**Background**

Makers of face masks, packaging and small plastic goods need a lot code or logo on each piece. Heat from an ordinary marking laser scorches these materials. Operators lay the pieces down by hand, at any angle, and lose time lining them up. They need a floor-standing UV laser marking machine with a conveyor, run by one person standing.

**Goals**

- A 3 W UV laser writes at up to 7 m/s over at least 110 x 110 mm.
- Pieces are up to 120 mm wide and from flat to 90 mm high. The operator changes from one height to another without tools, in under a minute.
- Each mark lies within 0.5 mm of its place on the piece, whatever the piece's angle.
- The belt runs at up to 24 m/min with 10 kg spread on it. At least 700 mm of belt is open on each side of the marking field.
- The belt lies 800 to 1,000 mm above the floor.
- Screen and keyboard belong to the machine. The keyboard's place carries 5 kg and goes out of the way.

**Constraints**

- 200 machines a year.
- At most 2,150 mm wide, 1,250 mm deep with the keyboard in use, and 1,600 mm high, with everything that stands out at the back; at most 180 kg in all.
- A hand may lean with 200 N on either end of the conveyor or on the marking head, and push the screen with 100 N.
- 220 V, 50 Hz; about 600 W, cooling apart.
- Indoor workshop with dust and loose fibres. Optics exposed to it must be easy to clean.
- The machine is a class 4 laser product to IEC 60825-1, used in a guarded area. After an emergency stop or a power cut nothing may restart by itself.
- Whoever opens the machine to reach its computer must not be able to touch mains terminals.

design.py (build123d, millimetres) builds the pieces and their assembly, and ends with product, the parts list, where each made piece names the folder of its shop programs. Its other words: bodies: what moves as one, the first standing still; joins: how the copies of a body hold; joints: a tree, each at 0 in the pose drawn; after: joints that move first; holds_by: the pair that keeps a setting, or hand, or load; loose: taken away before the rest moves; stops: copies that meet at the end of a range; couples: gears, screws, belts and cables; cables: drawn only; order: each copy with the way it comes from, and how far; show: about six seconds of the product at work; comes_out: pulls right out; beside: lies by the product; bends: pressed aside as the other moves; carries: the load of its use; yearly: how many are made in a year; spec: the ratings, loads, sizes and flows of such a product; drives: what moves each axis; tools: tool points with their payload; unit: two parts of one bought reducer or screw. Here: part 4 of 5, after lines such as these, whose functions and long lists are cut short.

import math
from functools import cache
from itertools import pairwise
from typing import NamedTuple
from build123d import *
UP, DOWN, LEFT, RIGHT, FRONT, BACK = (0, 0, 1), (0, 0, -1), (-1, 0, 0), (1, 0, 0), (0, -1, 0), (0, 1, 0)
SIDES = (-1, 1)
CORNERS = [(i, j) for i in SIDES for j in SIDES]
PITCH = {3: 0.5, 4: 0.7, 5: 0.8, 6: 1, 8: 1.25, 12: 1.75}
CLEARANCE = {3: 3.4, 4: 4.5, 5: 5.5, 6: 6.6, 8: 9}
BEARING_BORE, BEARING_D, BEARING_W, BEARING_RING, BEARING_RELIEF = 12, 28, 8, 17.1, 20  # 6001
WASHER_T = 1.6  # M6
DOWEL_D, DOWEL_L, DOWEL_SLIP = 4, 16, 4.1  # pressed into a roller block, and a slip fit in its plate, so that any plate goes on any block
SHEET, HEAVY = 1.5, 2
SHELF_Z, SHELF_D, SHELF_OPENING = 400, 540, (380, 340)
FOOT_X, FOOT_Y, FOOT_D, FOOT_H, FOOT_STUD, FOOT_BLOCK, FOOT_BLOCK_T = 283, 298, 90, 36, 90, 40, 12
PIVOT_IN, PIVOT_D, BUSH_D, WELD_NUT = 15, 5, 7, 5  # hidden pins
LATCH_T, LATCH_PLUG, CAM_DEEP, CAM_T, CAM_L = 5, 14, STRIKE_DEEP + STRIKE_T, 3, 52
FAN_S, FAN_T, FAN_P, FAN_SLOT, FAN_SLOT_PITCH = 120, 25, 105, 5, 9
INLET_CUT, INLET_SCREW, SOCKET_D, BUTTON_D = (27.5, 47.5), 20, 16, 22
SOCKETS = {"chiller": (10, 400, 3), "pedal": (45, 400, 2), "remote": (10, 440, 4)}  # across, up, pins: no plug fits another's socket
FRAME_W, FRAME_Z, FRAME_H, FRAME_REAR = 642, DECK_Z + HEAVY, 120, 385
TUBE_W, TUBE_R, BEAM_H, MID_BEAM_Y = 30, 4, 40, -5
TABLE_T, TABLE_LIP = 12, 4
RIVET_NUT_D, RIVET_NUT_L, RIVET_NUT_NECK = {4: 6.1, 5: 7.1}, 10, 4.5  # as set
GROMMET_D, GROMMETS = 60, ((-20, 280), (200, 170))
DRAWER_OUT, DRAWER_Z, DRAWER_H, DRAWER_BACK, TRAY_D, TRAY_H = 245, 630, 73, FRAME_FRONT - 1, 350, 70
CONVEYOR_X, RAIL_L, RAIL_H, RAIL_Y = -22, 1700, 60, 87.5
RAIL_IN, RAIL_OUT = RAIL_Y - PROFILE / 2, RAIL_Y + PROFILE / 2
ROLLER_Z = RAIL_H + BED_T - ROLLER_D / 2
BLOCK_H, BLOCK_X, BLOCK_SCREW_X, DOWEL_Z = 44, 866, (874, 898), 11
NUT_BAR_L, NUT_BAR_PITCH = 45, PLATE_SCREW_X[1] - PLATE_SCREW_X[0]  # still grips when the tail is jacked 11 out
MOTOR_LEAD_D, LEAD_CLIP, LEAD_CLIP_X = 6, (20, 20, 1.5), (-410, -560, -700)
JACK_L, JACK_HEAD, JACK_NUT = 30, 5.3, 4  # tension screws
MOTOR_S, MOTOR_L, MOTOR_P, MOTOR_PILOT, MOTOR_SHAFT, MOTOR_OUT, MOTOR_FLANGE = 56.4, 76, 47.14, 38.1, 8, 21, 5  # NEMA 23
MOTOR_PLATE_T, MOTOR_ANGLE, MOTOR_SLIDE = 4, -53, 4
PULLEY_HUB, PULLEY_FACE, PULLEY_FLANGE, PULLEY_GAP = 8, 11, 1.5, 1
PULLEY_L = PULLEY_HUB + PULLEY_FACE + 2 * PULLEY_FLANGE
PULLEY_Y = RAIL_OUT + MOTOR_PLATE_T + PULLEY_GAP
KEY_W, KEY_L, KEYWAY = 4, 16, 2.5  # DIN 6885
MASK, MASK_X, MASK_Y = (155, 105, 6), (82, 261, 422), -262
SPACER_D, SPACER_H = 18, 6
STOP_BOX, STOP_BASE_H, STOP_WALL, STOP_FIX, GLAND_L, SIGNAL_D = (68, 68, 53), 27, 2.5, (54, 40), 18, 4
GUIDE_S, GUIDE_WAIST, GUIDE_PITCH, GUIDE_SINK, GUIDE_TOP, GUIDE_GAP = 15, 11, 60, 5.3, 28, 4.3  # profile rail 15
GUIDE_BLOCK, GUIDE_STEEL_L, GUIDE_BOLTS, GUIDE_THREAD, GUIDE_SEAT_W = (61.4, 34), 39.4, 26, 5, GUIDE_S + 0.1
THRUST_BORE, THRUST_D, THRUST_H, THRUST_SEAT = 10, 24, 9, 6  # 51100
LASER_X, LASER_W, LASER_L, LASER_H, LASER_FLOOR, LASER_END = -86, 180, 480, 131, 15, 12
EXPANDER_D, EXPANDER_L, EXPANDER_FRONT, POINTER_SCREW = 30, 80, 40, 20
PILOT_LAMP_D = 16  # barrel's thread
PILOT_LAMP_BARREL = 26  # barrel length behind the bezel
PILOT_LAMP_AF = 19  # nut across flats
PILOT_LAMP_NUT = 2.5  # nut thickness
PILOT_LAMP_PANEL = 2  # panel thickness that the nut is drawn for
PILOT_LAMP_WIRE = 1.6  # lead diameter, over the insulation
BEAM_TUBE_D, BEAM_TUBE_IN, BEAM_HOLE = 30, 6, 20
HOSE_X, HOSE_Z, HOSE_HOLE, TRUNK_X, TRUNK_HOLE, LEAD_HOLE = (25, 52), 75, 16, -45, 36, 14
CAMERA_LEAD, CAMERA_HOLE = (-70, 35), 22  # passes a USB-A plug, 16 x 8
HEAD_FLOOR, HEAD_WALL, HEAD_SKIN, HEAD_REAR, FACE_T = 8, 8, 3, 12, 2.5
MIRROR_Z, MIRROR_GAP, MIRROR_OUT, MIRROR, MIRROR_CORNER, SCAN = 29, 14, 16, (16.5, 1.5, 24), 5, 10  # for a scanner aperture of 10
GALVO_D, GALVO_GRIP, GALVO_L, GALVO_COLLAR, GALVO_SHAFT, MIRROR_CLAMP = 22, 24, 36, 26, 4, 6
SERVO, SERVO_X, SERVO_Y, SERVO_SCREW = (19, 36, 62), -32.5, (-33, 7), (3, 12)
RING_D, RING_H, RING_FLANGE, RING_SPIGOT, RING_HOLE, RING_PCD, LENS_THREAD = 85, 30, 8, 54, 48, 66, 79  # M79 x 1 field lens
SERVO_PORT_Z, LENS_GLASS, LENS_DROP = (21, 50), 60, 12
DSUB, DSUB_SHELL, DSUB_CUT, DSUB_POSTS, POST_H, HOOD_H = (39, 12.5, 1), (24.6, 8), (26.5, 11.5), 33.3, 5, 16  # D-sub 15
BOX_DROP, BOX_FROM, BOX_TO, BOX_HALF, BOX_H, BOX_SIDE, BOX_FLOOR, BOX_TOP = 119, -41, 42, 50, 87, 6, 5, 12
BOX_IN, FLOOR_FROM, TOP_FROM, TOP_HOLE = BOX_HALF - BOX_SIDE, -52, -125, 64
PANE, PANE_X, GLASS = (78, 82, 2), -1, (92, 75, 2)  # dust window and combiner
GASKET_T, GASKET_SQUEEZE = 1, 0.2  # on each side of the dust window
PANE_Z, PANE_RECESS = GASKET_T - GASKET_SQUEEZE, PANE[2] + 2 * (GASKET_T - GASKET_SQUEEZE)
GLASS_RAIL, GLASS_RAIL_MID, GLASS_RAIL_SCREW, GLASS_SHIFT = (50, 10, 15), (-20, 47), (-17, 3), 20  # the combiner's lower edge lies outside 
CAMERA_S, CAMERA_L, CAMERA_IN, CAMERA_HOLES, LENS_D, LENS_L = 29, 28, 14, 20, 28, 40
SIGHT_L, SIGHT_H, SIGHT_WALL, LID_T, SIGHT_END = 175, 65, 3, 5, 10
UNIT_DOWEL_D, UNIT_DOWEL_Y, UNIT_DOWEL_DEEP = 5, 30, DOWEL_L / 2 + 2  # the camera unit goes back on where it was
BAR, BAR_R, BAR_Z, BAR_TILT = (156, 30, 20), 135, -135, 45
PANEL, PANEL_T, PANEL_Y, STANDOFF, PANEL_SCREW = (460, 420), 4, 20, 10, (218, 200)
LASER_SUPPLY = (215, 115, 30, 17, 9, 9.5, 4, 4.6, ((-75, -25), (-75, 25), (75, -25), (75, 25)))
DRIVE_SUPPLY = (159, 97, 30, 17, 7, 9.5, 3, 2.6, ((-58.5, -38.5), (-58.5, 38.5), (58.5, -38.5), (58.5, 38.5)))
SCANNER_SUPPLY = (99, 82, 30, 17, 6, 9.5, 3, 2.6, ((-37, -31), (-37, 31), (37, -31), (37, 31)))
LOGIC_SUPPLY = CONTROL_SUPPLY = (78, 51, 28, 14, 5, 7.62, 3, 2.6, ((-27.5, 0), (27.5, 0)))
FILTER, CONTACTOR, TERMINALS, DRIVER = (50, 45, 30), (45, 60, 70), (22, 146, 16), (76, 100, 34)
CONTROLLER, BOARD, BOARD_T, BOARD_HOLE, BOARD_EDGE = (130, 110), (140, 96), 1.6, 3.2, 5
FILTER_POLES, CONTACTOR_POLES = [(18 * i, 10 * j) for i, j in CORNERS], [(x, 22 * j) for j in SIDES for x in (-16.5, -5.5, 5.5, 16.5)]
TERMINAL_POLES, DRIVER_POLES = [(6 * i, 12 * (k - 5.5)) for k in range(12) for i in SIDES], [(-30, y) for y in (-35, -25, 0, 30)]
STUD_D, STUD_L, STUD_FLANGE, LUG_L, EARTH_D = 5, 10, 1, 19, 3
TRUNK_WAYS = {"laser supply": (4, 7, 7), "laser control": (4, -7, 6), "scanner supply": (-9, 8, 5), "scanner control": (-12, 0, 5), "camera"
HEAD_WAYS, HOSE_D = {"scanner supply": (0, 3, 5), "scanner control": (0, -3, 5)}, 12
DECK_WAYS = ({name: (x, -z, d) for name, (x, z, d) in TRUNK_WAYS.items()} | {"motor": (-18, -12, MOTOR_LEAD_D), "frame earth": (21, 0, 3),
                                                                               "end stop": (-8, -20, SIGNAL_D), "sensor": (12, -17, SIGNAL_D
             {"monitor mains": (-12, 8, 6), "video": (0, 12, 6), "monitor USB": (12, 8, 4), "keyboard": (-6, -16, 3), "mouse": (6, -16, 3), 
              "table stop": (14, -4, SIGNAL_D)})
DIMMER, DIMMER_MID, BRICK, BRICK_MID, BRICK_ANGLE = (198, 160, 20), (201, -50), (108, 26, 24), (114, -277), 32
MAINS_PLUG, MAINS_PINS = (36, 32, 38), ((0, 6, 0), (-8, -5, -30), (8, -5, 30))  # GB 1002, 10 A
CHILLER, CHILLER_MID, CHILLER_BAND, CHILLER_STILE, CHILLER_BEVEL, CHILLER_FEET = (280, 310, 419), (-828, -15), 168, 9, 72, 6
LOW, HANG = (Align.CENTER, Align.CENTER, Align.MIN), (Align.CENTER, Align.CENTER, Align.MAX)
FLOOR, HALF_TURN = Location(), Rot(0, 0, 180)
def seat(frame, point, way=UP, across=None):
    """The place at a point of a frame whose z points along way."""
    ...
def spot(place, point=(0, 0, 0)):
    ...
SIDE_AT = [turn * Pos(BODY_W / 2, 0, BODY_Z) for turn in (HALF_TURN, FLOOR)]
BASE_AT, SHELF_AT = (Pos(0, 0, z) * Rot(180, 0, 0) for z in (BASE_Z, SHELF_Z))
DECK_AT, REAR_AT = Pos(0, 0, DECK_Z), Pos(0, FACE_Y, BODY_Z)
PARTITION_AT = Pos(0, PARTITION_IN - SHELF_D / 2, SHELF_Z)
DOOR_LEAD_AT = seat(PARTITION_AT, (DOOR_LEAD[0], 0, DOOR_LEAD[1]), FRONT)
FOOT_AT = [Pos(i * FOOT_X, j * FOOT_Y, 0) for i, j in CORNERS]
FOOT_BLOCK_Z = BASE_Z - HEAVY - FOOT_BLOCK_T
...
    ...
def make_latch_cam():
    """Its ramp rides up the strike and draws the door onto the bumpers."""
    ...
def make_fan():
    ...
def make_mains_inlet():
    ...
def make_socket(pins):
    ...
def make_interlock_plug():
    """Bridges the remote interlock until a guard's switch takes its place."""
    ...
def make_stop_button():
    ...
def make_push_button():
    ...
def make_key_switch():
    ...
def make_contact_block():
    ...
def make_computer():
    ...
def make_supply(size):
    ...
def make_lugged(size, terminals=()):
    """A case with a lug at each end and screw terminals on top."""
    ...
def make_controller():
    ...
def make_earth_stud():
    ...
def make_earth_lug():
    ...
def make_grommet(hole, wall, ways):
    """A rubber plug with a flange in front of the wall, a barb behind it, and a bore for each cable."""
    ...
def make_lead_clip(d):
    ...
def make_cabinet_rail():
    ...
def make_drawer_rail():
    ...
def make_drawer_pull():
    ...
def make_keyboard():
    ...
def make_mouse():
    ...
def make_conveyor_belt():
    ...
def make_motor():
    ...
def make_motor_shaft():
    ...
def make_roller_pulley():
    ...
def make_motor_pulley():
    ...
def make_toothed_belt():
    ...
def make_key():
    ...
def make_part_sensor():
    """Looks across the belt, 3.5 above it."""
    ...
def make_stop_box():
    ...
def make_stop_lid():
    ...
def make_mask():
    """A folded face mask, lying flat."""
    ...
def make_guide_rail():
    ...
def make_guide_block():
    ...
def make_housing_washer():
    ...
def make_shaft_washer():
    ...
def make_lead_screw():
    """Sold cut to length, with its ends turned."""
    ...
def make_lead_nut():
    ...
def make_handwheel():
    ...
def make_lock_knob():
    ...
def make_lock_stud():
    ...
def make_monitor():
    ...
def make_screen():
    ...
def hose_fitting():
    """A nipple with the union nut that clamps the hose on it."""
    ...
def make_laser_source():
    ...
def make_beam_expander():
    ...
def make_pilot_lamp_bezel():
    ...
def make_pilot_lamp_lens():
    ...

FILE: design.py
def make_pilot_lamp_nut():
    with BuildPart() as nut:
        with BuildSketch(Plane.XY.offset(-PILOT_LAMP_PANEL - PILOT_LAMP_NUT)):
            RegularPolygon(PILOT_LAMP_AF / 2, 6, major_radius=False)
            Circle(PILOT_LAMP_D / 2 + 0.03, mode=Mode.SUBTRACT)
        extrude(amount=PILOT_LAMP_NUT)
    return nut.part


def make_pilot_lamp_leads():
    with BuildPart() as leads:
        with Locations((-PILOT_LAMP_D / 5, 0, -PILOT_LAMP_BARREL), (PILOT_LAMP_D / 5, 0, -PILOT_LAMP_BARREL)):
            Cylinder(PILOT_LAMP_WIRE / 2, 15, align=(Align.CENTER, Align.CENTER, Align.MAX))
    return leads.part


def make_head_socket():
    with BuildPart() as socket:
        with BuildSketch():
            RectangleRounded(*DSUB[:2], 1)
            with GridLocations(DSUB_POSTS, 0, 2, 1):
                Circle(3.1 / 2, mode=Mode.SUBTRACT)
        extrude(amount=DSUB[2])
        with BuildSketch():
            RectangleRounded(*DSUB_SHELL, 2.5)
        extrude(amount=DSUB[2] + POST_H)
        with BuildSketch():
            RectangleRounded(DSUB_CUT[0] - 1, DSUB_CUT[1] - 1, 4)
        extrude(amount=3 - HEAD_REAR)
    return socket.part


def make_head_plug():
    with BuildPart() as plug:
        with BuildSketch():
            RectangleRounded(DSUB[0] + 2, DSUB[1] + 2.5, 2)
        extrude(amount=HOOD_H)
        with BuildSketch():
            RectangleRounded(DSUB_SHELL[0] + 1.2, DSUB_SHELL[1] + 1.2, 3)
            RectangleRounded(DSUB_SHELL[0] + 0.1, DSUB_SHELL[1] + 0.1, 2.5, mode=Mode.SUBTRACT)
        extrude(amount=0.5 - POST_H)
        clear(HEAD_PLUG_AT, HEAD_PLUG_SCREWS)
    return plug.part


def make_red_pointer():
    with BuildPart() as pointer:
        Box(30, 2 * POINTER_SCREW + 10, 4, align=LOW)
        Box(26, 26, 28, align=LOW)
        with Locations(seat(FLOOR, (13, 0, 16), RIGHT)):
            Cylinder(6, 16, align=LOW)
        Cylinder(7, 28, align=LOW, mode=Mode.SUBTRACT)
        clear(POINTER_AT, POINTER_SCREWS)
    return pointer.part


def make_galvo():
    r, bore = GALVO_D / 2 - 0.01, GALVO_SHAFT / 2 + 0.03
    return turned((0, -GALVO_L), (GALVO_COLLAR / 2, -GALVO_L), (GALVO_COLLAR / 2, -GALVO_GRIP), (r, -GALVO_GRIP), (r, 0), (bore, 0), (bore, -GALVO_GRIP), (0, -GALVO_GRIP))


def make_galvo_rotor():
    with BuildPart() as rotor:
        add(turned((0, 0.1 - GALVO_GRIP), (GALVO_SHAFT / 2, 0.1 - GALVO_GRIP), (GALVO_SHAFT / 2, 1), (3, 1), (3, MIRROR_CLAMP), (0, MIRROR_CLAMP)))
        add(make_mirror(), mode=Mode.SUBTRACT)
    return rotor.part


def make_mirror():
    """Its coated face lies on the rotor's axis."""
    with BuildPart() as mirror:
        with BuildSketch(Plane.XZ) as outline:
            with Locations((0, MIRROR_OUT)):
                Rectangle(MIRROR[0], MIRROR[2])
            chamfer(outline.vertices(), MIRROR_CORNER)
        extrude(amount=MIRROR[1], dir=BACK)
    return mirror.part


def make_servo_board():
    w, length, high = SERVO
    with BuildPart() as servo:
        with BuildSketch(Plane.XZ):
            Polygon((-w / 2, 0), (w / 2, 0), (w / 2, 3), (4.5 - w / 2, 3), (4.5 - w / 2, high), (-w / 2, high), align=None)
        extrude(amount=length / 2, both=True)
        with Locations(*[(7 - w / 2, y, z) for y in (-9, 9) for z in SERVO_PORT_Z]):
            Box(5, 12, 10)
        clear(SERVO_AT[0], SERVO_SCREWS)
    return servo.part


def make_lens_barrel():
    r = LENS_THREAD / 2
    return turned((LENS_GLASS / 2, 18), (r, 18), (r, 0), (RING_D / 2, 0), (RING_D / 2, -1.8), (TOP_HOLE / 2 - 1, -1.8), (TOP_HOLE / 2 - 1, -LENS_DROP), (LENS_GLASS / 2, -LENS_DROP))


def make_lens_glass():
    with BuildPart() as glass:
        with BuildSketch(Plane.XZ):
            with BuildLine():
                Polyline((0, -11), (0, 15), (LENS_GLASS / 2 - 0.03, 15), (LENS_GLASS / 2 - 0.03, -5))
                RadiusArc((LENS_GLASS / 2 - 0.03, -5), (0, -11), 70)
            make_face()
        revolve(axis=Axis.Z)
    return glass.part


def make_combiner():
    with BuildPart() as glass:
        Box(*GLASS, align=LOW)
    return glass.part


def make_dust_window():
    with BuildPart() as glass:
        with BuildSketch():
            RectangleRounded(*PANE[:2], 4)
        extrude(amount=PANE[2])
    return glass.part


def make_camera():
    r, front = LENS_D / 2, -CAMERA_IN - LENS_L
    with BuildPart() as camera:
        with BuildSketch(Plane.XY.offset(-CAMERA_IN)):
            RectangleRounded(CAMERA_S, CAMERA_S, 2.5)
        extrude(amount=CAMERA_IN + CAMERA_L)
        add(turned((0, -CAMERA_IN), (r, -CAMERA_IN), (r, front), (11, front), (11, front + 3), (0, front + 3)))  # its lens, on a C-mount
        holes(CAMERA_AT, CAMERA_SCREWS.seats, CAMERA_SCREWS.d, CAMERA_SCREWS.length + 1)
    return camera.part


def make_bar_light():
    with BuildPart() as bar:
        Box(*BAR)
        with Locations((0, 0, -BAR[2] / 2)):
            Box(BAR[0] - 6, BAR[1] - 6, 2, align=LOW, mode=Mode.SUBTRACT)
        holes(BAR_AT[0], BAR_SCREWS.seats[:2], BAR_SCREWS.d, BAR_SCREWS.length + 2)
    return bar.part


def make_diffuser():
    with BuildPart() as diffuser:
        with Locations((0, 0, -BAR[2] / 2)):
            Box(BAR[0] - 6, BAR[1] - 6, 2, align=LOW)
    return diffuser.part


def make_light_controller():
    with BuildPart() as dimmer:
        Box(*DIMMER, align=LOW)
        fillet(dimmer.edges().filter_by(Axis.Z), 4)
        with Locations(seat(FLOOR, (DIMMER[0] / 2, 20, DIMMER[2] / 2 + 1), RIGHT)):
            add(turned((0, 0), (3, 0), (3, 12), (10, 12), (9, 24), (0, 24)))  # the brightness knob
    return dimmer.part


def make_light_adapter():
    with BuildPart() as brick:
        Box(*BRICK, align=LOW)
        fillet(brick.edges(), 2)
    return brick.part


# ---------------------------------------------------------------- the chiller, bought whole
def make_chiller_case():
    w, deep, high = (CHILLER[0] / 2, CHILLER[1] / 2, CHILLER[2])
    half = [(CHILLER_BAND / 2 + CHILLER_STILE, -deep), (w, CHILLER_BEVEL - deep), (w, deep)]
    with BuildPart() as case:
        with BuildSketch():
            Polygon(*half, *[(-x, y) for x, y in half[::-1]], align=None)
        extrude(amount=high)
        add(chiller_band(), mode=Mode.SUBTRACT)
        with Locations((0, 15)), GridLocations(190, 220, 2, 2):
            Cylinder(14, CHILLER_FEET, align=HANG)
        with Locations(*[CHILLER_AT.inverse() * p for p in CHILLER_PORT_AT]):
            add(hose_fitting())
        with Locations(*[seat(FLOOR, (i * w, CHILLER_BEVEL / 2, 160), (i, 0, 0), BACK) for i in SIDES]), GridLocations(15, 15, 13, 18):
            Box(9, 9, 4, mode=Mode.SUBTRACT)  # vents
    return case.part


def chiller_band():
    deep, high = CHILLER[1] / 2, CHILLER[2]
    with BuildPart() as band:
        with BuildSketch(Plane.YZ):
            Polygon((-deep, 0), (8 - deep, 0), (8 - deep, high - 8), (deep, high - 8), (deep, high), (-deep, high), align=None)
        extrude(amount=CHILLER_BAND / 2, both=True)
    return band.part


def make_chiller_front():
    """The dark band over front and top, with the air filter and the filler cap."""
    with BuildPart() as front:
        add(chiller_band())
        with Locations((0, 0, CHILLER[2])):
            add(turned((34, 0), (58, 0), (54, -6), (34, -6)), mode=Mode.SUBTRACT)
            add(turned((0, 0), (34, 0), (33, 2), (0, 2)))
            with Locations(Rot(0, 0, -35)):
                Box(62, 12, 9, align=LOW)  # the cap's grip
        with Locations(seat(FLOOR, (0, -CHILLER[1] / 2, 127), FRONT, RIGHT)):
            Box(152, 234, 3, align=HANG, mode=Mode.SUBTRACT)  # the grille lies back in its frame
            with GridLocations(10, 10, 15, 23):
                Box(7, 7, 6, align=HANG, mode=Mode.SUBTRACT)
    return front.part


def make_mains_plug():
    with BuildPart() as plug:
        with BuildSketch():
            RectangleRounded(*MAINS_PLUG[:2], 8)
        extrude(amount=MAINS_PLUG[2])
        with Locations(*[Pos(x, y, MAINS_PLUG[2]) * Rot(0, 0, turn) for x, y, turn in MAINS_PINS]):
            Box(1.5, 6.3, 18, align=LOW)
    return plug.part


def make_chiller_panel():
    with BuildPart() as panel:
        with BuildSketch():
            RectangleRounded(148, 92, 3)
            span(-69, 69, -34, 34, Mode.SUBTRACT)
        extrude(amount=3)
        with BuildSketch():
            span(-69, 69, -34, 34)
        extrude(amount=1)
    return panel.part


def make_chiller_display():
    with BuildPart() as display:
        with BuildSketch(Plane.XY.offset(1)):
            span(-69, 69, -34, 34)
        extrude(amount=2)
        with BuildSketch(Plane.XY.offset(3)):
            span(-48, 48, -13, 29, r=3)
        extrude(amount=1)  # the rim round the window
        with BuildSketch(Plane.XY.offset(4)):
            span(-45, 45, -10, 26)
        extrude(amount=-2, mode=Mode.SUBTRACT)
        with Locations((0, -24, 3)), GridLocations(22, 0, 4, 1):
            Cylinder(5, 1.5, align=LOW)
    return display.part


def make_chiller_switch():
    with BuildPart() as switch:
        Box(40, 26, 3, align=LOW)
        Box(14, 18, 7, align=LOW)
    return switch.part


if __name__ == "__main__":
    inner_ring, outer_ring, bracket, slot_nut = make_inner_ring(), make_outer_ring(), make_corner_bracket(), make_slot_nut()
    assembly = Compound(children=[
        BASE_AT * make_base(),  # Base-1
        SIDE_AT[0] * make_left_side(),  # Left side-1
        SIDE_AT[1] * make_right_side(),  # Right side-1
        SHELF_AT * make_shelf(),  # Shelf-1
        DECK_AT * make_deck(),  # Deck-1
        *[p * make_clinch_nut(DECK_SCREWS.d) for p in DECK_NUT_AT],  # Deck nut
        PARTITION_AT * make_partition(),  # Partition-1
        Pos(0, 0, SHELF_Z) * make_gap_cover(),  # Gap cover-1
        DOOR_LEAD_AT * make_grommet(LEAD_HOLE, SHEET, [(0, 0, EARTH_D)]),  # Partition grommet-1
        STRIKE_AT * make_strike(),  # Strike-1
        *[p * make_door_bumper() for p in BUMPER_AT],  # Door bumper
        *[p * Pos(0, 0, FOOT_BLOCK_Z) * make_foot_block() for p in FOOT_AT],  # Foot block
        *[p * make_foot() for p in FOOT_AT],  # Foot
        *[p * Pos(0, 0, FOOT_BLOCK_Z - 10.8) * make_nut(12, 18, 10.8) for p in FOOT_AT],  # Foot nut
        DOOR_AT * make_door(),  # Door-1
        STAY_AT * make_door_stay(),  # Door stay-1
        STAY_NUT_AT * make_clinch_nut(STAY_SCREWS.d),  # Stay nut-1
        WINDOW_AT * make_window(),  # Window-1
        *[p * make_door_bush() for p in BUSH_AT],  # Door bush
        *[p * make_nut(6, 11, WELD_NUT) for p in PIVOT_AT],  # Door nut
        *[p * make_door_pin() for p in PIVOT_AT],  # Door pin
        LATCH_AT * make_latch_body(),  # Latch body-1
        LATCH_AT * make_latch_plug(),  # Latch plug-1
        LATCH_AT * Pos(0, 0, -CAM_DEEP) * make_latch_cam(),  # Latch cam-1
        REAR_AT * make_rear_panel(),  # Rear panel-1
        FAN_AT * make_fan(),  # Fan-1
        *[p * Pos(0, 0, -SHEET - FAN_T - 3.2) * make_nut(4, 7, 3.2) for p in FAN_SCREWS.seats],  # Fan nut
        INLET_AT * make_mains_inlet(),  # Mains inlet-1
        *[p * Pos(0, 0, -3 - SHEET - 2.4) * make_nut(3, 5.5, 2.4) for p in INLET_SCREWS.seats],  # Inlet nut
        *[p * make_clinch_nut() for p in REAR_NUT_AT],  # Rear nut
        SOCKET_AT["pedal"] * make_socket(SOCKETS["pedal"][2]),  # Socket-1
        SOCKET_AT["chiller"] * make_socket(SOCKETS["chiller"][2]),  # Chiller socket-1
        SOCKET_AT["remote"] * make_socket(SOCKETS["remote"][2]),  # Interlock socket-1
        SOCKET_AT["remote"] * make_interlock_plug(),  # Interlock plug-1
        *[p * Pos(0, 0, SHEET) * make_nut(SOCKET_D, 18, 2) for p in SOCKET_AT.values()],  # Socket nut
        *[BUTTON_AT[name] * make_push_button() for name in ("start button", "laser button")],  # Push button
        BUTTON_AT["key"] * make_key_switch(),  # Key switch-1
        *[p * Pos(0, 0, -SHEET) * make_contact_block() for p in BUTTON_AT.values()],  # Button contact
        COMPUTER_AT * make_computer(),  # Computer-1
        PANEL_AT * make_electrical_plate(),  # Electrical plate-1
        *[p * make_standoff(4, 7) for p in PANEL_STANDOFF_AT],  # Plate standoff
        *[p * Pos(0, 0, -HEAVY - 3.2) * make_nut(4, 7, 3.2) for p in PANEL_STANDOFF_AT],  # Standoff nut
        LASER_SUPPLY_AT * make_supply(LASER_SUPPLY),  # Laser supply-1
        DRIVE_SUPPLY_AT * make_supply(DRIVE_SUPPLY),  # Drive supply-1
        SCANNER_SUPPLY_AT * make_supply(SCANNER_SUPPLY),  # Scanner supply-1
        LOGIC_SUPPLY_AT * make_supply(LOGIC_SUPPLY),  # Logic supply-1
        CONTROL_SUPPLY_AT * make_supply(CONTROL_SUPPLY),  # Control supply-1
        FILTER_AT * make_lugged(FILTER, FILTER_POLES),  # Mains filter-1
        *[p * make_lugged(CONTACTOR, CONTACTOR_POLES) for p in CONTACTOR_AT],  # Contactor
        TERMINALS_AT * make_lugged(TERMINALS, TERMINAL_POLES),  # Terminal block-1
        DRIVER_AT * make_lugged(DRIVER, DRIVER_POLES),  # Stepper driver-1
        CONTROLLER_AT * make_controller(),  # Marking controller-1
        BOARD_AT * make_interlock_board(),  # Interlock board-1
        *[p * Pos(0, 0, -BOARD_T - STANDOFF) * make_standoff(3, 5.5) for p in BOARD_SCREWS.seats],  # Board standoff
        *[p * make_earth_stud() for p in EARTH_AT.values()],  # Earth stud
        *[p * Pos(0, 0, STUD_FLANGE) * make_earth_lug() for p in EARTH_AT.values()],  # Earth lug
        *[p * Pos(0, 0, STUD_FLANGE + 1) * make_lock_nut() for p in EARTH_AT.values()],  # Earth nut
        WIRE_CLIP_AT * make_lead_clip(EARTH_D),  # Wire clip-1

        *[p * make_frame_side() for p in FRAME_SIDE_AT],  # Frame side
        *[p * make_rivet_nut(TABLE_SCREWS.d) for p in RIVET_NUT_AT],  # Rivet nut
        *[p * make_rivet_nut(SLIDE_SCREWS.d) for p in SLIDE_NUT_AT],  # Slide nut
        Pos(0, FRAME_REAR - TUBE_W / 2, FRAME_Z + FRAME_H / 2) * make_frame_back(),  # Frame back-1
        *[p * make_frame_beam() for p in FRAME_BEAM_AT],  # Frame beam
        *[p * make_frame_cap() for p in FRAME_CAP_AT],  # Frame cap
        FASCIA_AT * make_fascia(),  # Fascia-1
        *[FASCIA_AT * Pos(0, 0, z) * make_fascia_rib() for z in (TUBE_R, BEAM_H - TUBE_R - SHEET)],  # Fascia rib
        TABLE_AT * make_table(),  # Table-1
        *[p * make_table_cap() for p in TABLE_SCREWS.seats],  # Table cap
        *[p * make_grommet(GROMMET_D, TABLE_T, [(0, 0, GROMMET_D - 6)]) for p in TABLE_GROMMET_AT],  # Table grommet
        DECK_GROMMET_AT[0] * make_grommet(GROMMET_D, HEAVY, DECK_WAYS[0].values()),  # Trunk grommet-1
        DECK_GROMMET_AT[1] * make_grommet(GROMMET_D, HEAVY, DECK_WAYS[1].values()),  # Cord grommet-1
        *[p * make_cabinet_rail() for p in SLIDE_AT],  # Cabinet rail
        *[DRAWER * p * make_drawer_rail() for p in SLIDE_AT],  # Drawer rail
        TRAY_AT * make_drawer_tray(),  # Drawer tray-1
        DRAWER_FRONT_AT * make_drawer_front(),  # Drawer front-1
        *[DRAWER_FRONT_AT * Pos(0, 0, z) * make_drawer_lid() for z in (3.5, DRAWER_H - SHEET)],  # Drawer lid
        *[p * make_clinch_nut() for p in TRAY_NUT_AT],  # Tray nut
        PULL_AT * make_drawer_pull(),  # Drawer pull-1
        KEYBOARD_AT * make_keyboard(),  # Keyboard-1
        MOUSE_AT * make_mouse(),  # Mouse-1

        STAND * make_work_plate(),  # Work plate-1
        *[p * make_upright() for p in UPRIGHT_AT],  # Upright
        *[p * bracket for p in LOWER_ANGLE_AT + UPPER_ANGLE_AT],  # Corner bracket
        *[p * slot_nut for p in SLOT_NUT_AT["upright"]],  # Upright nut
        *[p * slot_nut for p in SLOT_NUT_AT["rail"]],  # Rail nut
        *[p * make_slot_nut(NUT_BAR_L, [i * NUT_BAR_PITCH / 2 for i in SIDES]) for p in SLOT_NUT_AT["plate"]],  # Plate nut
        *[p * make_rail() for p in RAIL_AT],  # Rail
        *[p * make_cross_member() for p in CROSS_AT],  # Cross member
        *[p * make_return_rod() for p in RETURN_ROD_AT],  # Return rod
        BED_AT * make_bed(),  # Bed-1
        *[p * make_end_plate() for p in END_PLATE_AT],  # End plate
        DRIVE * make_motor_plate(),  # Motor plate-1
        *[p * make_head_block() for p in BLOCK_AT[:2]],  # Head block
        *[p * make_tail_block() for p in BLOCK_AT[2:]],  # Tail block
        *[p * Pos(0, 0, -DOWEL_L - 2) * make_dowel() for p in DOWEL_AT[::4] + DOWEL_AT[3::4]],  # Dowel
        *[p * inner_ring for p in BLOCK_AT + [TOP_BEARING_AT]],  # Inner ring
        *[p * outer_ring for p in BLOCK_AT + [TOP_BEARING_AT]],  # Outer ring
        *[p * make_roller() for p in ROLLER_AT],  # Roller
        *[p * make_roller_end() for p in ROLLER_END_AT],  # Roller end
        DRIVE_END_AT * make_drive_end(),  # Drive end-1
        DRIVE_END_AT * Pos(BEARING_BORE / 2 - KEYWAY, 0, KEY_Z) * make_key(),  # Key-1
        CONVEYOR * Pos(0, 0, ROLLER_Z) * make_conveyor_belt(),  # Conveyor belt-1

        *[p * Pos(0, 0, BLOCK_X - RAIL_L / 2 - JACK_HEAD) * make_jack_screw() for p in JACK_AT],  # Tension screw
        *[p * make_nut(8, 13, JACK_NUT) for p in JACK_AT],  # Tension nut
        MOTOR_AT * make_motor(),  # Motor-1
        SMALL_PULLEY_AT * Pos(0, 0, RAIL_OUT - PULLEY_Y) * make_motor_shaft(),  # Motor shaft-1
        *[seat(p, (0, 0, -MOTOR_FLANGE - MOTOR_PLATE_T), DOWN) * make_lock_nut() for p in MOTOR_SCREWS.seats],  # Motor nut
        BIG_PULLEY_AT * make_roller_pulley(),  # Roller pulley-1
        SMALL_PULLEY_AT * make_motor_pulley(),  # Motor pulley-1
        DRIVE * Pos(0, 0, PULLEY_Y - RAIL_OUT + PULLEY_L - PULLEY_FLANGE - PULLEY_FACE / 2) * make_toothed_belt(),  # Toothed belt-1
        GUARD_AT * make_belt_guard(),  # Belt guard-1
        *[p * make_lead_clip(MOTOR_LEAD_D) for p in LEAD_CLIP_AT],  # Lead clip
        FENCE_AT * make_side_guide(),  # Side guide-1
        *[p * sleeve(CLEARANCE[FENCE_SCREWS.d], SPACER_D, SPACER_H) for p in SPACER_AT],  # Side guide spacer
        *[p * Pos(0, 0, -WASHER_T) * sleeve(6.4, 12, WASHER_T) for p in FENCE_SCREWS.seats],  # Side guide washer
        *[p * slot_nut for p in SLOT_NUT_AT["top"]],  # Top nut
        SENSOR_PLATE_AT * make_sensor_plate(),  # Sensor plate-1
        SENSOR_AT * make_part_sensor(),  # Part sensor-1
        *[p * slot_nut for p in SLOT_NUT_AT["bracket"]],  # Stop bracket nut
        *[p * make_stop_bracket() for p in BRACKET_AT],  # Stop bracket
        *[p * make_stop_box() for p in STOP_AT],  # Stop box
        *[p * make_stop_lid() for p in STOP_AT],  # Stop lid
        *[p * Pos(0, 0, STOP_BOX[2]) * make_stop_button() for p in STOP_AT],  # Stop button
        *[p * Pos(0, 0, STOP_BOX[2] - STOP_WALL) * Rot(0, 0, 90) * make_contact_block() for p in STOP_AT],  # Stop contact
        *[Pos(x, MASK_Y, BELT_Z) * make_mask() for x in MASK_X],  # Mask

        COLUMN * make_column_foot(),  # Column foot-1
        COLUMN_AT * make_column(),  # Column-1
        COLUMN_AT * make_cover_strip(),  # Cover strip-1
        COLUMN_TOP_AT * make_column_top(),  # Column top-1
        LOCK_AT * make_lock_block(),  # Lock block-1
        *[p * make_guide_rail() for p in GUIDE_AT],  # Guide rail
        LOWER_STOP_AT * make_lower_stop(),  # Lower stop-1
        COLUMN_AT * Pos(0, 0, -THRUST_SEAT) * make_housing_washer(),  # Thrust housing washer-1
        COLUMN_AT * Pos(0, 0, THRUST_H / 2 - THRUST_SEAT) * make_shaft_washer(),  # Thrust shaft washer-1
        COLUMN * make_lead_screw(),  # Lead screw-1
        WHEEL_AT * make_handwheel(),  # Handwheel-1
        KNOB_AT * make_lock_knob(),  # Lock knob-1
        KNOB_AT * make_lock_stud(),  # Lock stud-1
        SCALE_AT * make_scale(),  # Scale-1
        CARRIAGE_AT * make_carriage(),  # Carriage-1
        CARRIAGE_AT * make_lead_nut(),  # Lead nut-1
        *[p * make_guide_block() for p in GUIDE_BLOCK_AT],  # Guide block
        BACKPLATE_AT * make_carriage_plate(),  # Carriage plate-1
        LEDGE_AT * make_ledge(),  # Ledge-1
        *[p * make_gusset() for p in GUSSET_AT],  # Gusset
        ARM_AT * make_monitor_arm(),  # Monitor arm-1
        MONITOR_AT * make_monitor(),  # Monitor-1
        MONITOR_AT * make_screen(),  # Screen-1

        LASER * make_laser_base(),  # Laser base-1
        LASER_END_AT[0] * make_laser_front(),  # Laser front-1
        LASER_END_AT[1] * make_laser_back(),  # Laser back-1
        LASER * make_laser_cover(),  # Laser cover-1
        LAMP_AT * make_pilot_lamp_bezel(),  # Emission lamp-1
        LAMP_AT * make_pilot_lamp_lens(),  # Lamp lens-1
        LAMP_AT * make_pilot_lamp_leads(),  # Lamp leads-1
        LAMP_AT * Pos(0, 0, PILOT_LAMP_PANEL - SHEET) * make_pilot_lamp_nut(),  # Lamp nut-1
        *[p * Pos(0, 0, -WASHER_T) * sleeve(6.4, 12, WASHER_T) for p in LASER_SCREWS.seats],  # Laser washer
        TRUNK_AT * make_grommet(TRUNK_HOLE, LASER_END, [(-x, z, d) for x, z, d in TRUNK_WAYS.values()]),  # Laser grommet-1
        *[p * make_grommet(HOSE_HOLE, LASER_END, [(0, 0, HOSE_D)]) for p in HOSE_AT],  # Hose grommet
        HEAD_LEAD_AT * make_grommet(LEAD_HOLE, LASER_END, HEAD_WAYS.values()),  # Head grommet-1
        CAMERA_LEAD_AT * make_grommet(CAMERA_HOLE, LASER_END, [(0, 0, TRUNK_WAYS["camera"][2])]),  # Camera grommet-1
        *[p * make_riser() for p in RISER_AT],  # Riser
        SOURCE_AT * make_laser_source(),  # Laser source-1
        MOUNT_AT * make_expander_mount(),  # Expander mount-1
        EXPANDER_AT * make_beam_expander(),  # Beam expander-1
        POINTER_AT * make_red_pointer(),  # Red pointer-1
        ADAPTER_AT * make_head_adapter(),  # Head adapter-1
        ADAPTER_AT * Pos(0, 0, 0.1 - BEAM_TUBE_IN) * make_beam_tube(),  # Beam tube-1
        HEAD_BACK_AT * make_scanner_back(),  # Scanner back-1
        HEAD_SOCKET_AT * make_head_socket(),  # Head socket-1
        *[p * make_standoff(HEAD_PLUG_SCREWS.d, 4.75, POST_H) for p in POST_AT],  # Head socket post
        HEAD_PLUG_AT * make_head_plug(),  # Head plug-1
        HEAD * make_scanner_case(),  # Scanner case-1
        HOOD_AT * make_scanner_hood(),  # Scanner hood-1
        HEAD_FACE_AT * make_scanner_face(),  # Scanner face-1
        FINS_AT * make_scanner_fins(),  # Scanner fins-1
        GALVO_BLOCK_AT * make_galvo_block(),  # Galvo block-1
        *[p * make_galvo() for p in GALVO_AT],  # Galvo
        *[p * make_galvo_rotor() for p in GALVO_AT],  # Galvo rotor
        *[p * make_mirror() for p in GALVO_AT],  # Mirror
        *[p * make_servo_board() for p in SERVO_AT],  # Servo board
        HEAD * make_lens_ring(),  # Lens ring-1
        HEAD * Pos(0, 0, -RING_H) * make_lens_barrel(),  # Lens barrel-1
        HEAD * Pos(0, 0, -RING_H) * make_lens_glass(),  # Lens glass-1

        HANGER_PLATE_AT * make_adapter_plate(),  # Adapter plate-1
        *[p * Pos(0, 0, -DOWEL_L / 2) * make_dowel(UNIT_DOWEL_D) for p in UNIT_DOWEL_AT],  # Box dowel
        *[p * make_cheek() for p in CHEEK_AT],  # Cheek
        BOX_TOP_AT * make_box_top(),  # Box top-1
        *[p * make_box_side() for p in BOX_SIDE_AT],  # Box side
        BOX_END_AT * make_box_end(),  # Box end-1
        VISION * make_box_floor(),  # Box floor-1
        *[p * make_glass_rail() for p in GLASS_RAIL_AT],  # Glass rail
        SLOPE * Pos(GLASS_SHIFT, 0, GLASS_RAIL[2] / 2) * make_combiner(),  # Combiner-1
        VISION * Pos(PANE_X, 0, PANE_Z) * make_dust_window(),  # Dust window-1
        *[VISION * Pos(0, 0, z) * make_window_gasket() for z in (PANE_RECESS - GASKET_T, 0)],  # Window gasket
        *[p * make_window_clamp() for p in PANE_CLAMP_AT],  # Window clamp
        SIGHT_AT * make_camera_tube(),  # Camera tube-1
        *[p * Pos(0, 0, -BOX_TOP - LID_T - SIGHT_WALL - 3.2) * make_nut(4, 7, 3.2) for p in SIGHT_SCREWS.seats],  # Camera tube nut
        LID_AT * make_camera_lid(),  # Camera lid-1
        SIGHT_END_AT * make_camera_end(),  # Camera end-1
        HOLDER_AT * make_camera_holder(),  # Camera holder-1
        CAMERA_AT * make_camera(),  # Camera-1
        *[p * make_hanger() for p in HANGER_AT],  # Hanger
        *[p * make_hanger_leg() for p in LEG_AT],  # Hanger leg
        LIGHTS_AT * make_light_frame(),  # Light frame-1
        *[p * make_light_clip() for p in CLIP_AT],  # Light clip
        *[p * make_bar_light() for p in BAR_AT],  # Bar light
        *[p * make_diffuser() for p in BAR_AT],  # Diffuser
        DIMMER_AT * make_light_controller(),  # Light controller-1
        BRICK_AT * make_light_adapter(),  # Light adapter-1

        CHILLER_AT * make_chiller_case(),  # Chiller case-1
        CHILLER_AT * make_chiller_front(),  # Chiller front-1
        CHILLER_PANEL_AT * make_chiller_panel(),  # Chiller panel-1
        CHILLER_PANEL_AT * make_chiller_display(),  # Chiller display-1
        *[CHILLER_PANEL_AT * Pos(i * 53, -74, 0) * make_chiller_switch() for i in SIDES],  # Chiller switch
        CHILLER_PLUG_AT * make_mains_plug(),  # Chiller plug-1

        *[p * screw(REAR_SCREWS) for p in REAR_SCREWS.seats],  # Rear screw
        *[p * screw(FAN_SCREWS) for p in FAN_SCREWS.seats],  # Fan screw
        *[p * screw(INLET_SCREWS) for p in INLET_SCREWS.seats],  # Inlet screw
        *[p * screw(COMPUTER_SCREWS) for p in COMPUTER_SCREWS.seats],  # Computer screw
        *[p * screw(LATCH_SCREWS) for p in LATCH_SCREWS.seats],  # Latch screw
        *[p * screw(CAM_SCREWS) for p in CAM_SCREWS.seats],  # Cam screw
        *[p * screw(STAY_SCREWS) for p in STAY_SCREWS.seats],  # Stay screw
        *[p * screw(DECK_SCREWS) for p in DECK_SCREWS.seats],  # Deck screw
        *[p * screw(TABLE_SCREWS) for p in TABLE_SCREWS.seats],  # Table screw
        *[p * screw(SLIDE_SCREWS) for p in SLIDE_SCREWS.seats],  # Slide screw
        *[p * screw(TRAY_SCREWS) for p in TRAY_SCREWS.seats],  # Tray screw
        *[p * screw(PULL_SCREWS) for p in PULL_SCREWS.seats],  # Pull screw
        *[p * screw(WORK_SCREWS) for p in WORK_SCREWS.seats],  # Work plate screw
        *[p * screw(ANGLE_FOOT_SCREWS) for p in ANGLE_FOOT_SCREWS.seats],  # Angle foot screw
        *[p * screw(LOWER_ANGLE_SCREWS) for p in LOWER_ANGLE_SCREWS.seats],  # Lower angle screw
        *[p * screw(UPPER_ANGLE_SCREWS) for p in UPPER_ANGLE_SCREWS.seats],  # Upper angle screw
        *[p * screw(RAIL_SCREWS) for p in RAIL_SCREWS.seats],  # Rail screw
        *[p * screw(CROSS_SCREWS) for p in CROSS_SCREWS.seats],  # Cross screw
        *[p * screw(ROD_SCREWS) for p in ROD_SCREWS.seats],  # Return rod screw
        *[p * screw(BED_SCREWS) for p in BED_SCREWS.seats],  # Bed screw
        *[p * screw(PLATE_SCREWS) for p in PLATE_SCREWS.seats],  # Plate screw
        *[p * screw(BLOCK_SCREWS) for p in BLOCK_SCREWS.seats],  # Block screw
        *[p * screw(MOTOR_SCREWS) for p in MOTOR_SCREWS.seats],  # Motor screw
        *[p * screw(GUARD_SCREWS) for p in GUARD_SCREWS.seats],  # Guard screw
        *[p * screw(BIG_GRUBS) for p in BIG_GRUBS.seats],  # Roller pulley screw
        *[p * screw(SMALL_GRUBS) for p in SMALL_GRUBS.seats],  # Motor pulley screw
        *[p * screw(FENCE_SCREWS) for p in FENCE_SCREWS.seats],  # Side guide screw
        *[p * screw(SENSOR_PLATE_SCREWS) for p in SENSOR_PLATE_SCREWS.seats],  # Sensor plate screw
        *[p * screw(SENSOR_SCREWS) for p in SENSOR_SCREWS.seats],  # Sensor screw
        *[p * screw(BRACKET_SCREWS) for p in BRACKET_SCREWS.seats],  # Stop bracket screw
        *[p * screw(STOP_SCREWS) for p in STOP_SCREWS.seats],  # Stop box screw
        *[p * screw(FOOT_SCREWS) for p in FOOT_SCREWS.seats],  # Column foot screw
        *[p * screw(COLUMN_SCREWS) for p in COLUMN_SCREWS.seats],  # Column screw
        *[p * screw(STRIP_SCREWS) for p in STRIP_SCREWS.seats],  # Strip screw
        *[p * screw(LOCK_SCREWS) for p in LOCK_SCREWS.seats],  # Lock block screw
        *[p * screw(GUIDE_SCREWS) for p in GUIDE_SCREWS.seats],  # Guide rail screw
        *[p * screw(GUIDE_BLOCK_SCREWS) for p in GUIDE_BLOCK_SCREWS.seats],  # Guide block screw
        *[p * screw(LOWER_STOP_SCREWS) for p in LOWER_STOP_SCREWS.seats],  # Lower stop screw
        *[p * screw(LEAD_NUT_SCREWS) for p in LEAD_NUT_SCREWS.seats],  # Lead nut screw
        *[p * screw(WHEEL_GRUBS) for p in WHEEL_GRUBS.seats],  # Handwheel screw
        *[p * screw(EAR_SCREWS) for p in EAR_SCREWS.seats],  # Carriage screw
        *[p * screw(GUSSET_SCREWS) for p in GUSSET_SCREWS.seats],  # Gusset screw
        *[p * screw(LEDGE_SCREWS) for p in LEDGE_SCREWS.seats],  # Ledge screw
        *[p * screw(ARM_SCREWS) for p in ARM_SCREWS.seats],  # Arm screw
        *[p * screw(VESA_SCREWS) for p in VESA_SCREWS.seats],  # Monitor screw
        *[p * screw(LASER_SCREWS) for p in LASER_SCREWS.seats],  # Laser screw
        *[p * screw(LASER_END_SCREWS) for p in LASER_END_SCREWS.seats],  # Laser end screw
        *[p * screw(SOURCE_SCREWS) for p in SOURCE_SCREWS.seats],  # Source screw
        *[p * screw(COVER_SCREWS) for p in COVER_SCREWS.seats],  # Cover screw
        *[p * screw(EXPANDER_GRUBS) for p in EXPANDER_GRUBS.seats],  # Expander screw
        *[p * screw(POINTER_SCREWS) for p in POINTER_SCREWS.seats],  # Pointer screw
        *[p * screw(HEAD_BOLTS) for p in HEAD_BOLTS.seats],  # Head bolt
        *[p * screw(CASE_SCREWS) for p in CASE_SCREWS.seats],  # Case screw
        *[p * screw(HOOD_SCREWS) for p in HOOD_SCREWS.seats],  # Hood screw
        *[p * screw(FACE_SCREWS) for p in FACE_SCREWS.seats],  # Face screw
        *[p * screw(RING_SCREWS) for p in RING_SCREWS.seats],  # Ring screw
        *[p * screw(GALVO_SCREWS) for p in GALVO_SCREWS.seats],  # Galvo block screw

        *[p * screw(GALVO_GRUBS) for p in GALVO_GRUBS.seats],  # Galvo screw
        *[p * screw(SERVO_SCREWS) for p in SERVO_SCREWS.seats],  # Servo screw
        *[p * screw(HEAD_PLUG_SCREWS) for p in HEAD_PLUG_SCREWS.seats],  # Head plug screw
        *[p * screw(BOX_TOP_SCREWS) for p in BOX_TOP_SCREWS.seats],  # Box top screw
        *[p * screw(BOX_END_SCREWS) for p in BOX_END_SCREWS.seats],  # Box end screw
        *[p * screw(GLASS_RAIL_SCREWS) for p in GLASS_RAIL_SCREWS.seats],  # Glass rail screw
        *[p * screw(BOX_FLOOR_SCREWS) for p in BOX_FLOOR_SCREWS.seats],  # Box floor screw
        *[p * screw(PANE_SCREWS) for p in PANE_SCREWS.seats],  # Window clamp screw
        *[p * screw(LIP_SCREWS) for p in LIP_SCREWS.seats],  # Lip screw
        *[p * screw(SIGHT_SCREWS) for p in SIGHT_SCREWS.seats],  # Camera tube screw
        *[p * screw(SIGHT_TOP_SCREWS) for p in SIGHT_TOP_SCREWS.seats],  # Camera lid screw
        *[p * screw(SIGHT_LOW_SCREWS) for p in SIGHT_LOW_SCREWS.seats],  # Camera end screw
        *[p * screw(HOLDER_SCREWS) for p in HOLDER_SCREWS.seats],  # Holder screw
        *[p * screw(CAMERA_SCREWS) for p in CAMERA_SCREWS.seats],  # Camera screw
        *[p * screw(CHEEK_LOW_SCREWS) for p in CHEEK_LOW_SCREWS.seats],  # Cheek foot screw
        *[p * screw(CHEEK_SCREWS) for p in CHEEK_SCREWS.seats],  # Cheek screw
        *[p * screw(HANGER_PLATE_SCREWS) for p in HANGER_PLATE_SCREWS.seats],  # Adapter plate screw
        *[p * screw(HANGER_SCREWS) for p in HANGER_SCREWS.seats],  # Hanger screw
        *[p * screw(LEG_SCREWS) for p in LEG_SCREWS.seats],  # Leg screw
        *[p * screw(LIGHTS_SCREWS) for p in LIGHTS_SCREWS.seats],  # Light frame screw
        *[p * screw(CLIP_SCREWS) for p in CLIP_SCREWS.seats],  # Clip screw
        *[p * screw(BAR_SCREWS) for p in BAR_SCREWS.seats],  # Light screw
        *[p * screw(PANEL_SCREWS) for p in PANEL_SCREWS.seats],  # Panel screw
        *[p * screw(LASER_SUPPLY_SCREWS) for p in LASER_SUPPLY_SCREWS.seats],  # Laser supply screw
        *[p * screw(SUPPLY_SCREWS) for p in SUPPLY_SCREWS.seats],  # Supply screw
        *[p * screw(LUG_SCREWS) for p in LUG_SCREWS.seats],  # Lug screw
        *[p * screw(BOARD_SCREWS) for p in BOARD_SCREWS.seats],  # Board screw
    ])


# ---------------------------------------------------------------- the product
STEEL, TUBE, ALU, ALU_SHEET, EXTRUDED = "steel DC01", "mild steel S235", "aluminium 6061-T6", "aluminium 5052-H32", "aluminium 6063-T6"
WHITE, BLUE, BLACK = "#e4e5e8 paint", "#2f74d8 paint", "#18181b paint"
JET, YELLOW, SILVER, PALE, ASH = (f"{colour} anodised aluminium" for colour in ("#18181b", "#d6c327", "#dcdde0", "#d3d3d5", "#9c9c98"))
MADE = {
    (STEEL, WHITE): ["Base", "Left side", "Right side", "Shelf", "Partition", "Gap cover", "Deck", "Door", "Rear panel"],
    (TUBE, WHITE): ["Foot block", "Strike", "Door stay"],
    ("acrylic", "#b8976a plastic"): ["Window"],
    ("FR4", "green plastic"): ["Interlock board"],
    (TUBE, BLUE): ["Frame side", "Frame back", "Frame beam"],
    (STEEL, BLUE): ["Frame cap", "Fascia", "Fascia rib", "Drawer tray", "Drawer front", "Drawer lid"],
    (TUBE, BLACK): ["Motor plate", "Monitor arm", "Stop bracket"],
    (ALU, BLACK): ["Table"],
    (ALU, JET): ["Table cap", "Head adapter", "Galvo block", "Adapter plate", "Cheek", "Box top", "Box side", "Box floor", "Glass rail", "Camera lid", "Camera end"],
    (EXTRUDED, JET): ["Upright", "Box end"],
    (ALU, YELLOW): ["Head block", "Tail block"],
    (EXTRUDED, SILVER): ["Rail", "Column", "Cover strip", "Carriage"],
    (EXTRUDED, ASH): ["Camera tube", "Scanner fins"],
    (ALU, "aluminium"): ["Electrical plate", "Work plate", "Cross member", "End plate", "Lock block", "Riser", "Expander mount", "Beam tube", "Lens ring", "Camera holder", "Hanger", "Light frame"],
    (ALU, SILVER): ["Column foot", "Column top", "Lower stop", "Carriage plate", "Ledge", "Gusset", "Laser base", "Laser front", "Laser back"],
    (ALU, PALE): ["Scanner back", "Scanner case", "Scanner hood", "Scanner face"],
    (ALU_SHEET, "aluminium"): ["Hanger leg", "Light clip"],
    (ALU_SHEET, JET): ["Window clamp"],
    (ALU_SHEET, "#4a5aa8 paint"): ["Laser cover"],
    ("stainless steel 304", "stainless steel"): ["Bed", "Return rod", "Side guide", "Sensor plate", "Scale"],
    ("structural steel S355", "zinc steel"): ["Roller"],  # the pressed ends stretch it to 290 N/mm2
    ("steel C45", "blackened steel"): ["Roller end", "Drive end"],
    ("PA12", "black plastic"): ["Belt guard"],
    ("silicone", "black rubber"): ["Window gasket"],
}


def bought(what, finish=None, grams=None, material=None, threads=(), **more):
    entry = {"bought": what, "finish": finish, "grams": grams, "material": material, "threads": list(threads), **more}
    return {key: value for key, value in entry.items() if value}


def thread(d, start, end, male=False, pitch=None):
    return {"male": male, "d": d, "pitch": pitch or PITCH[d], "from": list(start), "to": list(end)}


def tapped(place, screws, start, end, which=slice(None)):
    """The threads of a bought unit, from start to end under each head."""
    return [thread(screws.d, *(spot(place.inverse() * p, (0, 0, -z)) for z in (start, end))) for p in screws.seats[which]]


def supply(what, grams, size):
    return bought(f"enclosed switching power supply 100-240 V AC, {what}", "aluminium", grams, "aluminium", [thread(size[6], (*p, 0), (*p, size[7])) for p in size[8]])


def rivet_nut(d, grams):
    return bought(f"countersunk blind rivet nut M{d} for walls of 1.5 to 3, steel, set flush", ZINC, grams, ZINC, [thread(d, (0, 0, -RIVET_NUT_NECK), (0, 0, -RIVET_NUT_L))])


def gripping(hole, wall, what, grams):
    return bought(f"slit cable entry grommet with strain relief, hole {hole}, wall {wall}, for {what}", "black rubber", grams, "rubber EPDM")


def standoff(d, flats, grams, height=STANDOFF):
    return bought(f"brass spacer with stud, M{d} x {height}, {flats} across flats", "brass", grams, "brass",
                  [thread(d, (0, 0, 0), (0, 0, -2 * d), True), thread(d, (0, 0, height), (0, 0, max(height - 6, 0.5)))])


def gx_socket(name, amps):
    return bought(f"GX aviation connector, 16 mm panel socket, {SOCKETS[name][2]} pins, 125 V, {amps} A", "nickel", 11.7, "zinc", [thread(SOCKET_D, (0, 0, 0), (0, 0, 11.5), True, 1)])


DARK, ZINC = "#1b1c1e plastic", "zinc steel"
LATCH_UNIT, SLIDE_UNIT = "flush quarter-turn panel latch 24 x 82, keyed", "partial-extension ball slide 35 x 350, opens 245, 20 kg, with hold-in and hold-out detents of 15 N"
MOTOR_UNIT, LEAD_UNIT = "NEMA stepper motor 23, 56 x 76, D shaft 8, 1.9 N m, 2.8 A", "trapezoidal lead screw Tr16 x 4 with bronze flange nut, ends turned"
THRUST_UNIT, KNOB_UNIT = "axial ball bearing 51100 with its two washers", "star knob 32, M6x40 stud, DIN 6336"
GALVO_UNIT, LENS_UNIT = "galvanometer motor 22 mm with position detector, +-15 V 1.5 A, 5 A peak, 10 mN m/A", "f-theta lens 355 nm, f 254, M79 x 1"
MONITOR_UNIT, BAR_UNIT = "LCD monitor 18.5 inch, 220 V 15 W, VESA 75", "LED bar light 156 x 30, white, 24 V 3 W"
GUIDE_UNIT = "profile rail and carriage 15, standard, 480 long, 11.4 kN"  # each block bears 100 N m of pitching
STATION_UNIT, LAMP_UNIT = "control box 68 x 68 x 53 for one 22 mm button, with cable gland", "panel indicator lamp 16 mm, LED, 24 V DC, red"
CHILLER_UNIT = "water chiller for 3 W UV lasers, 220 V, own cord, with flow and temperature alarm contact"
SLOT_NUT = bought("hammer nut for profile 30, slot 8, M6, steel", ZINC, 3.2, "steel", [thread(6, (0, 0, 1.6), (0, 0, -4.2))])
COLLAR, BARREL = [thread(BUTTON_D, (0, 0, 0), (0, 0, -14), pitch=1.5)], [thread(BUTTON_D, (0, 0, 0), (0, 0, -14), True, 1.5)]
BOUGHT = {
    "Foot": bought("levelling foot M12 x 90, base 90, 400 kg", DARK, 230, "pa6 and steel", [thread(12, (0, 0, FOOT_H + 8), (0, 0, FOOT_H + FOOT_STUD), True)]),
    "Foot nut": bought("ISO4032 M12"), "Fan nut": bought("ISO4032 M4"), "Camera tube nut": bought("ISO4032 M4"), "Motor nut": bought("ISO7040 M5"),
    "Earth nut": bought("ISO7040 M5"), "Inlet nut": bought("ISO4032 M3"), "Standoff nut": bought("ISO4032 M4"), "Laser washer": bought("ISO7089 M6"), "Rear nut": bought("CLINCH M4"),
    "Tension nut": bought("ISO4035 M8"), "Deck nut": bought("CLINCH M5"), "Stay nut": bought("CLINCH M6"), "Side guide washer": bought("ISO7089 M6"), "Box dowel": bought("ISO2338 5x16"),
    "Door bumper": bought("FOOT 10x3"), "Side guide spacer": bought("aluminium spacer 18 x 6 for M6", "aluminium", 3.6, "aluminium"),
    "Tension screw": bought("ISO4017 M8x30"), "Tray nut": bought("CLINCH M4"), "Dowel": bought("ISO2338 4x16"),
    "Inner ring": bought("BEARING 6001"), "Outer ring": bought("BEARING 6001"),
    "Door nut": bought("hexagon weld nut M6, DIN 929", "steel", 3, "mild steel", [thread(6, (0, 0, 0), (0, 0, WELD_NUT))]),
    "Rivet nut": rivet_nut(TABLE_SCREWS.d, 1.6), "Slide nut": rivet_nut(SLIDE_SCREWS.d, 1.1),
    "Door bush": bought("flanged plain bush 5 x 7 x 5, flange 11, plastic", "grey plastic", 0.2, "acetal"),
    "Door pin": bought("cabinet hinge pin screw M6, pin 5 x 7", ZINC, 4, "steel", [thread(6, (0, 0, WELD_NUT), (0, 0, -1), True)]),
    "Latch body": bought(LATCH_UNIT, "chrome", 70, "zinc", tapped(LATCH_AT, LATCH_SCREWS, SHEET, SHEET + LATCH_T - 0.7)),
    "Latch plug": bought(LATCH_UNIT, "chrome", 35, "zinc", tapped(LATCH_AT, CAM_SCREWS, 0.2, CAM_SCREWS.length + 2)),
    "Latch cam": bought("straight cam 52 with a 2 mm ramp for quarter-turn latches, 8 square", ZINC, 22, "steel"),
    "Fan": bought("axial fan 120 x 120 x 25, 24 V 3 W, 135 m3/h", DARK, 140, "pbt"),
    "Mains inlet": bought("IEC appliance inlet with switch and fuse, C14, 250 V 10 A, screwed", DARK, 28, "pa6"),
    "Socket": gx_socket("pedal", 7), "Chiller socket": gx_socket("chiller", 7), "Interlock socket": gx_socket("remote", 5),
    "Interlock plug": bought("GX aviation connector, 16 mm bridging plug, 4 pins", "nickel", 15, "zinc", [thread(SOCKET_D, (0, 0, 5.5), (0, 0, 11.5), pitch=1)]),
    "Socket nut": bought("panel nut M16 x 1", "nickel", 1.4, "brass", [thread(SOCKET_D, (0, 0, 0), (0, 0, 2), pitch=1)]),
    "Stop button": bought("emergency stop button 22 mm, 40 mm head, twist release", "red plastic", 40, "pa6", BARREL),
    "Stop box": bought(STATION_UNIT, "grey plastic", 45, "pc"), "Stop lid": bought(STATION_UNIT, "yellow plastic", 30, "pc"),
    "Push button": bought("industrial push button 22 mm, momentary, flush", "green plastic", 20, "pa6", BARREL),
    "Key switch": bought("panel key switch 22 mm, 2 positions, maintained, the key comes out when off", "chrome", 45, "zinc", BARREL),
    "Emission lamp": bought(LAMP_UNIT, "nickel", 22.1, "brass, nickel-plated", [thread(PILOT_LAMP_D, (0, 0, 0), (0, 0, 2 - PILOT_LAMP_BARREL), True, 1)]),
    "Lamp nut": bought(LAMP_UNIT, "nickel", 2.4, "brass, nickel-plated", [thread(PILOT_LAMP_D, (0, 0, -PILOT_LAMP_PANEL), (0, 0, -PILOT_LAMP_PANEL - PILOT_LAMP_NUT), pitch=1)]),
    "Lamp lens": bought(LAMP_UNIT, "red plastic", 0.39, "pc"), "Lamp leads": bought(LAMP_UNIT, "black plastic", 0.63, "copper in pvc"),
    "Part sensor": bought("photoelectric sensor 31 x 20 x 11 with background suppression, 200 mm, 24 V 30 mA, PNP", DARK, 20, "pbt"),
    "Stop contact": bought("switch contact block with collar for 22 mm buttons, 2 NC, 250 V 6 A", DARK, 35, "pa6", COLLAR),
    "Button contact": bought("switch contact block with collar for 22 mm buttons, 1 NO, 250 V 6 A", DARK, 28, "pa6", COLLAR),
    "Computer": bought("industrial computer, 220 V 120 W, with its own fan", DARK, 5200, "steel", tapped(COMPUTER_AT, COMPUTER_SCREWS, HEAVY, COMPUTER_SCREWS.length + 2)),
    "Plate standoff": standoff(4, 7, 4), "Board standoff": standoff(3, 5.5, 2.2),
    "Laser supply": supply("24 V 14.6 A 350 W", 760, LASER_SUPPLY), "Drive supply": supply("24 V 6.5 A 150 W", 480, DRIVE_SUPPLY),
    "Scanner supply": supply("+-15 V 3 A", 230, SCANNER_SUPPLY), "Logic supply": supply("5 V 5 A 25 W", 170, LOGIC_SUPPLY), "Control supply": supply("24 V 1.1 A 25 W", 170, CONTROL_SUPPLY),
    "Mains filter": bought("mains filter 250 V 10 A in a plastic case, screw terminals", "grey plastic", 130, "pa6"),
    "Contactor": bought("contactor 2 poles 250 V 12 A with 1 NO holding contact, coil 24 V DC 3 W", "grey plastic", 300, "pa6"),
    "Terminal block": bought("terminal block 12 ways, 250 V 15 A, bridged as 3 live, 3 neutral and 6 earth", DARK, 90, "pa6"),
    "Stepper driver": bought("stepper motor driver 20-50 V, 4.2 A peak, step and direction", DARK, 280, "aluminium"),
    "Marking controller": bought("laser marking control card, USB, XY2-100, one stepper axis, 5 V 2 A", "green plastic", 130, "FR4"),
    "Earth lug": bought("ring cable lug M5 for two 1.5 mm2 wires", "tin", 1.2, "copper"),
    "Earth stud": bought("capacitor-discharge weld stud M5 x 10, coppered steel", "copper", 1.4, "mild steel S235", [thread(STUD_D, (0, 0, STUD_FLANGE + 1), (0, 0, STUD_L), True)]),
    "Table grommet": bought("open rubber grommet, hole 60, wall 12", "black rubber", 13, "rubber EPDM"),
    "Trunk grommet": gripping(GROMMET_D, HEAVY, "ten cables", 22), "Cord grommet": gripping(GROMMET_D, HEAVY, "eight cords", 22),
    "Partition grommet": gripping(LEAD_HOLE, SHEET, "one wire", 1.5),
    "Laser grommet": gripping(TRUNK_HOLE, LASER_END, "six cables", 18), "Hose grommet": gripping(HOSE_HOLE, LASER_END, "one hose", 2),
    "Head grommet": gripping(LEAD_HOLE, LASER_END, "two cables", 2.5), "Camera grommet": gripping(CAMERA_HOLE, LASER_END, "one cable", 8),
    "Lead clip": bought("self-adhesive cable clip 20 x 20 for 6 mm", DARK, 1, "pa6"), "Wire clip": bought("self-adhesive cable clip 20 x 20 for 3 mm", DARK, 0.8, "pa6"),
    "Cabinet rail": bought(SLIDE_UNIT, ZINC, 150, ZINC), "Drawer rail": bought(SLIDE_UNIT, ZINC, 113, ZINC),
    "Drawer pull": bought("recessed drawer pull 112 x 42", "#dfe2df plastic", 45, "abs", tapped(PULL_AT, PULL_SCREWS, SHEET, PULL_SCREWS.length + 2)),
    "Keyboard": bought("USB keyboard", DARK, 480, "abs"), "Mouse": bought("USB mouse", DARK, 90, "abs"),
    "Corner bracket": bought("corner bracket 58 x 58 x 28 for profile 30, die-cast", "aluminium", 62, "aluminium"),
    "Upright nut": SLOT_NUT, "Rail nut": SLOT_NUT, "Top nut": SLOT_NUT, "Stop bracket nut": SLOT_NUT,
    "Plate nut": bought("slot nut bar for profile 30, slot 8, 45 long, two M6 at 30, steel", ZINC, 23, "steel",
                        [thread(6, (i * NUT_BAR_PITCH / 2, 0, 1.6), (i * NUT_BAR_PITCH / 2, 0, -4.2)) for i in SIDES]),
    "Key": bought("round-ended key 4 x 4 x 16", "steel", 1.9, "steel C45"),
    "Conveyor belt": bought("polyurethane conveyor belt 140 x 2, two plies, 3875 long, closed by a spiral lace and pin", "#333436 plastic", 1300, "TPU"),
    "Motor": bought(MOTOR_UNIT, BLACK, 1010, "laminated steel"), "Motor shaft": bought(MOTOR_UNIT, "ground steel", 36, "stainless steel 303"),
    "Roller pulley": bought("timing pulley HTD 5M, 24 teeth, 9 mm belt, bore 12, keyway", "aluminium", 44, "aluminium 6061", [thread(5, (0, 6, PULLEY_HUB / 2), (0, 13.5, PULLEY_HUB / 2))]),
    "Motor pulley": bought("timing pulley HTD 5M, 16 teeth, 9 mm belt, bore 8", "aluminium", 18, "aluminium 6061", [thread(4, (0, 4, PULLEY_HUB / 2), (0, 8.5, PULLEY_HUB / 2))]),
    "Toothed belt": bought("timing belt round-tooth 5 mm, 9 wide, endless, 260 long, 52 teeth", "black rubber", 8, "rubber"),
    "Mask": bought("folded face mask", "#ececee plastic", 5, "fabric", prop=True),
    "Guide rail": bought(GUIDE_UNIT, "ground steel", 696, "bearing steel"),
    "Guide block": bought(GUIDE_UNIT, "ground steel", 180, "bearing steel",
                          [thread(GUIDE_BLOCK_SCREWS.d, *[(i * GUIDE_BOLTS / 2, j * GUIDE_BOLTS / 2, GUIDE_TOP - z) for z in (0, GUIDE_THREAD)]) for i, j in CORNERS]),
    "Thrust housing washer": bought(THRUST_UNIT, "steel", 11, "bearing steel"), "Thrust shaft washer": bought(THRUST_UNIT, "steel", 9, "bearing steel"),
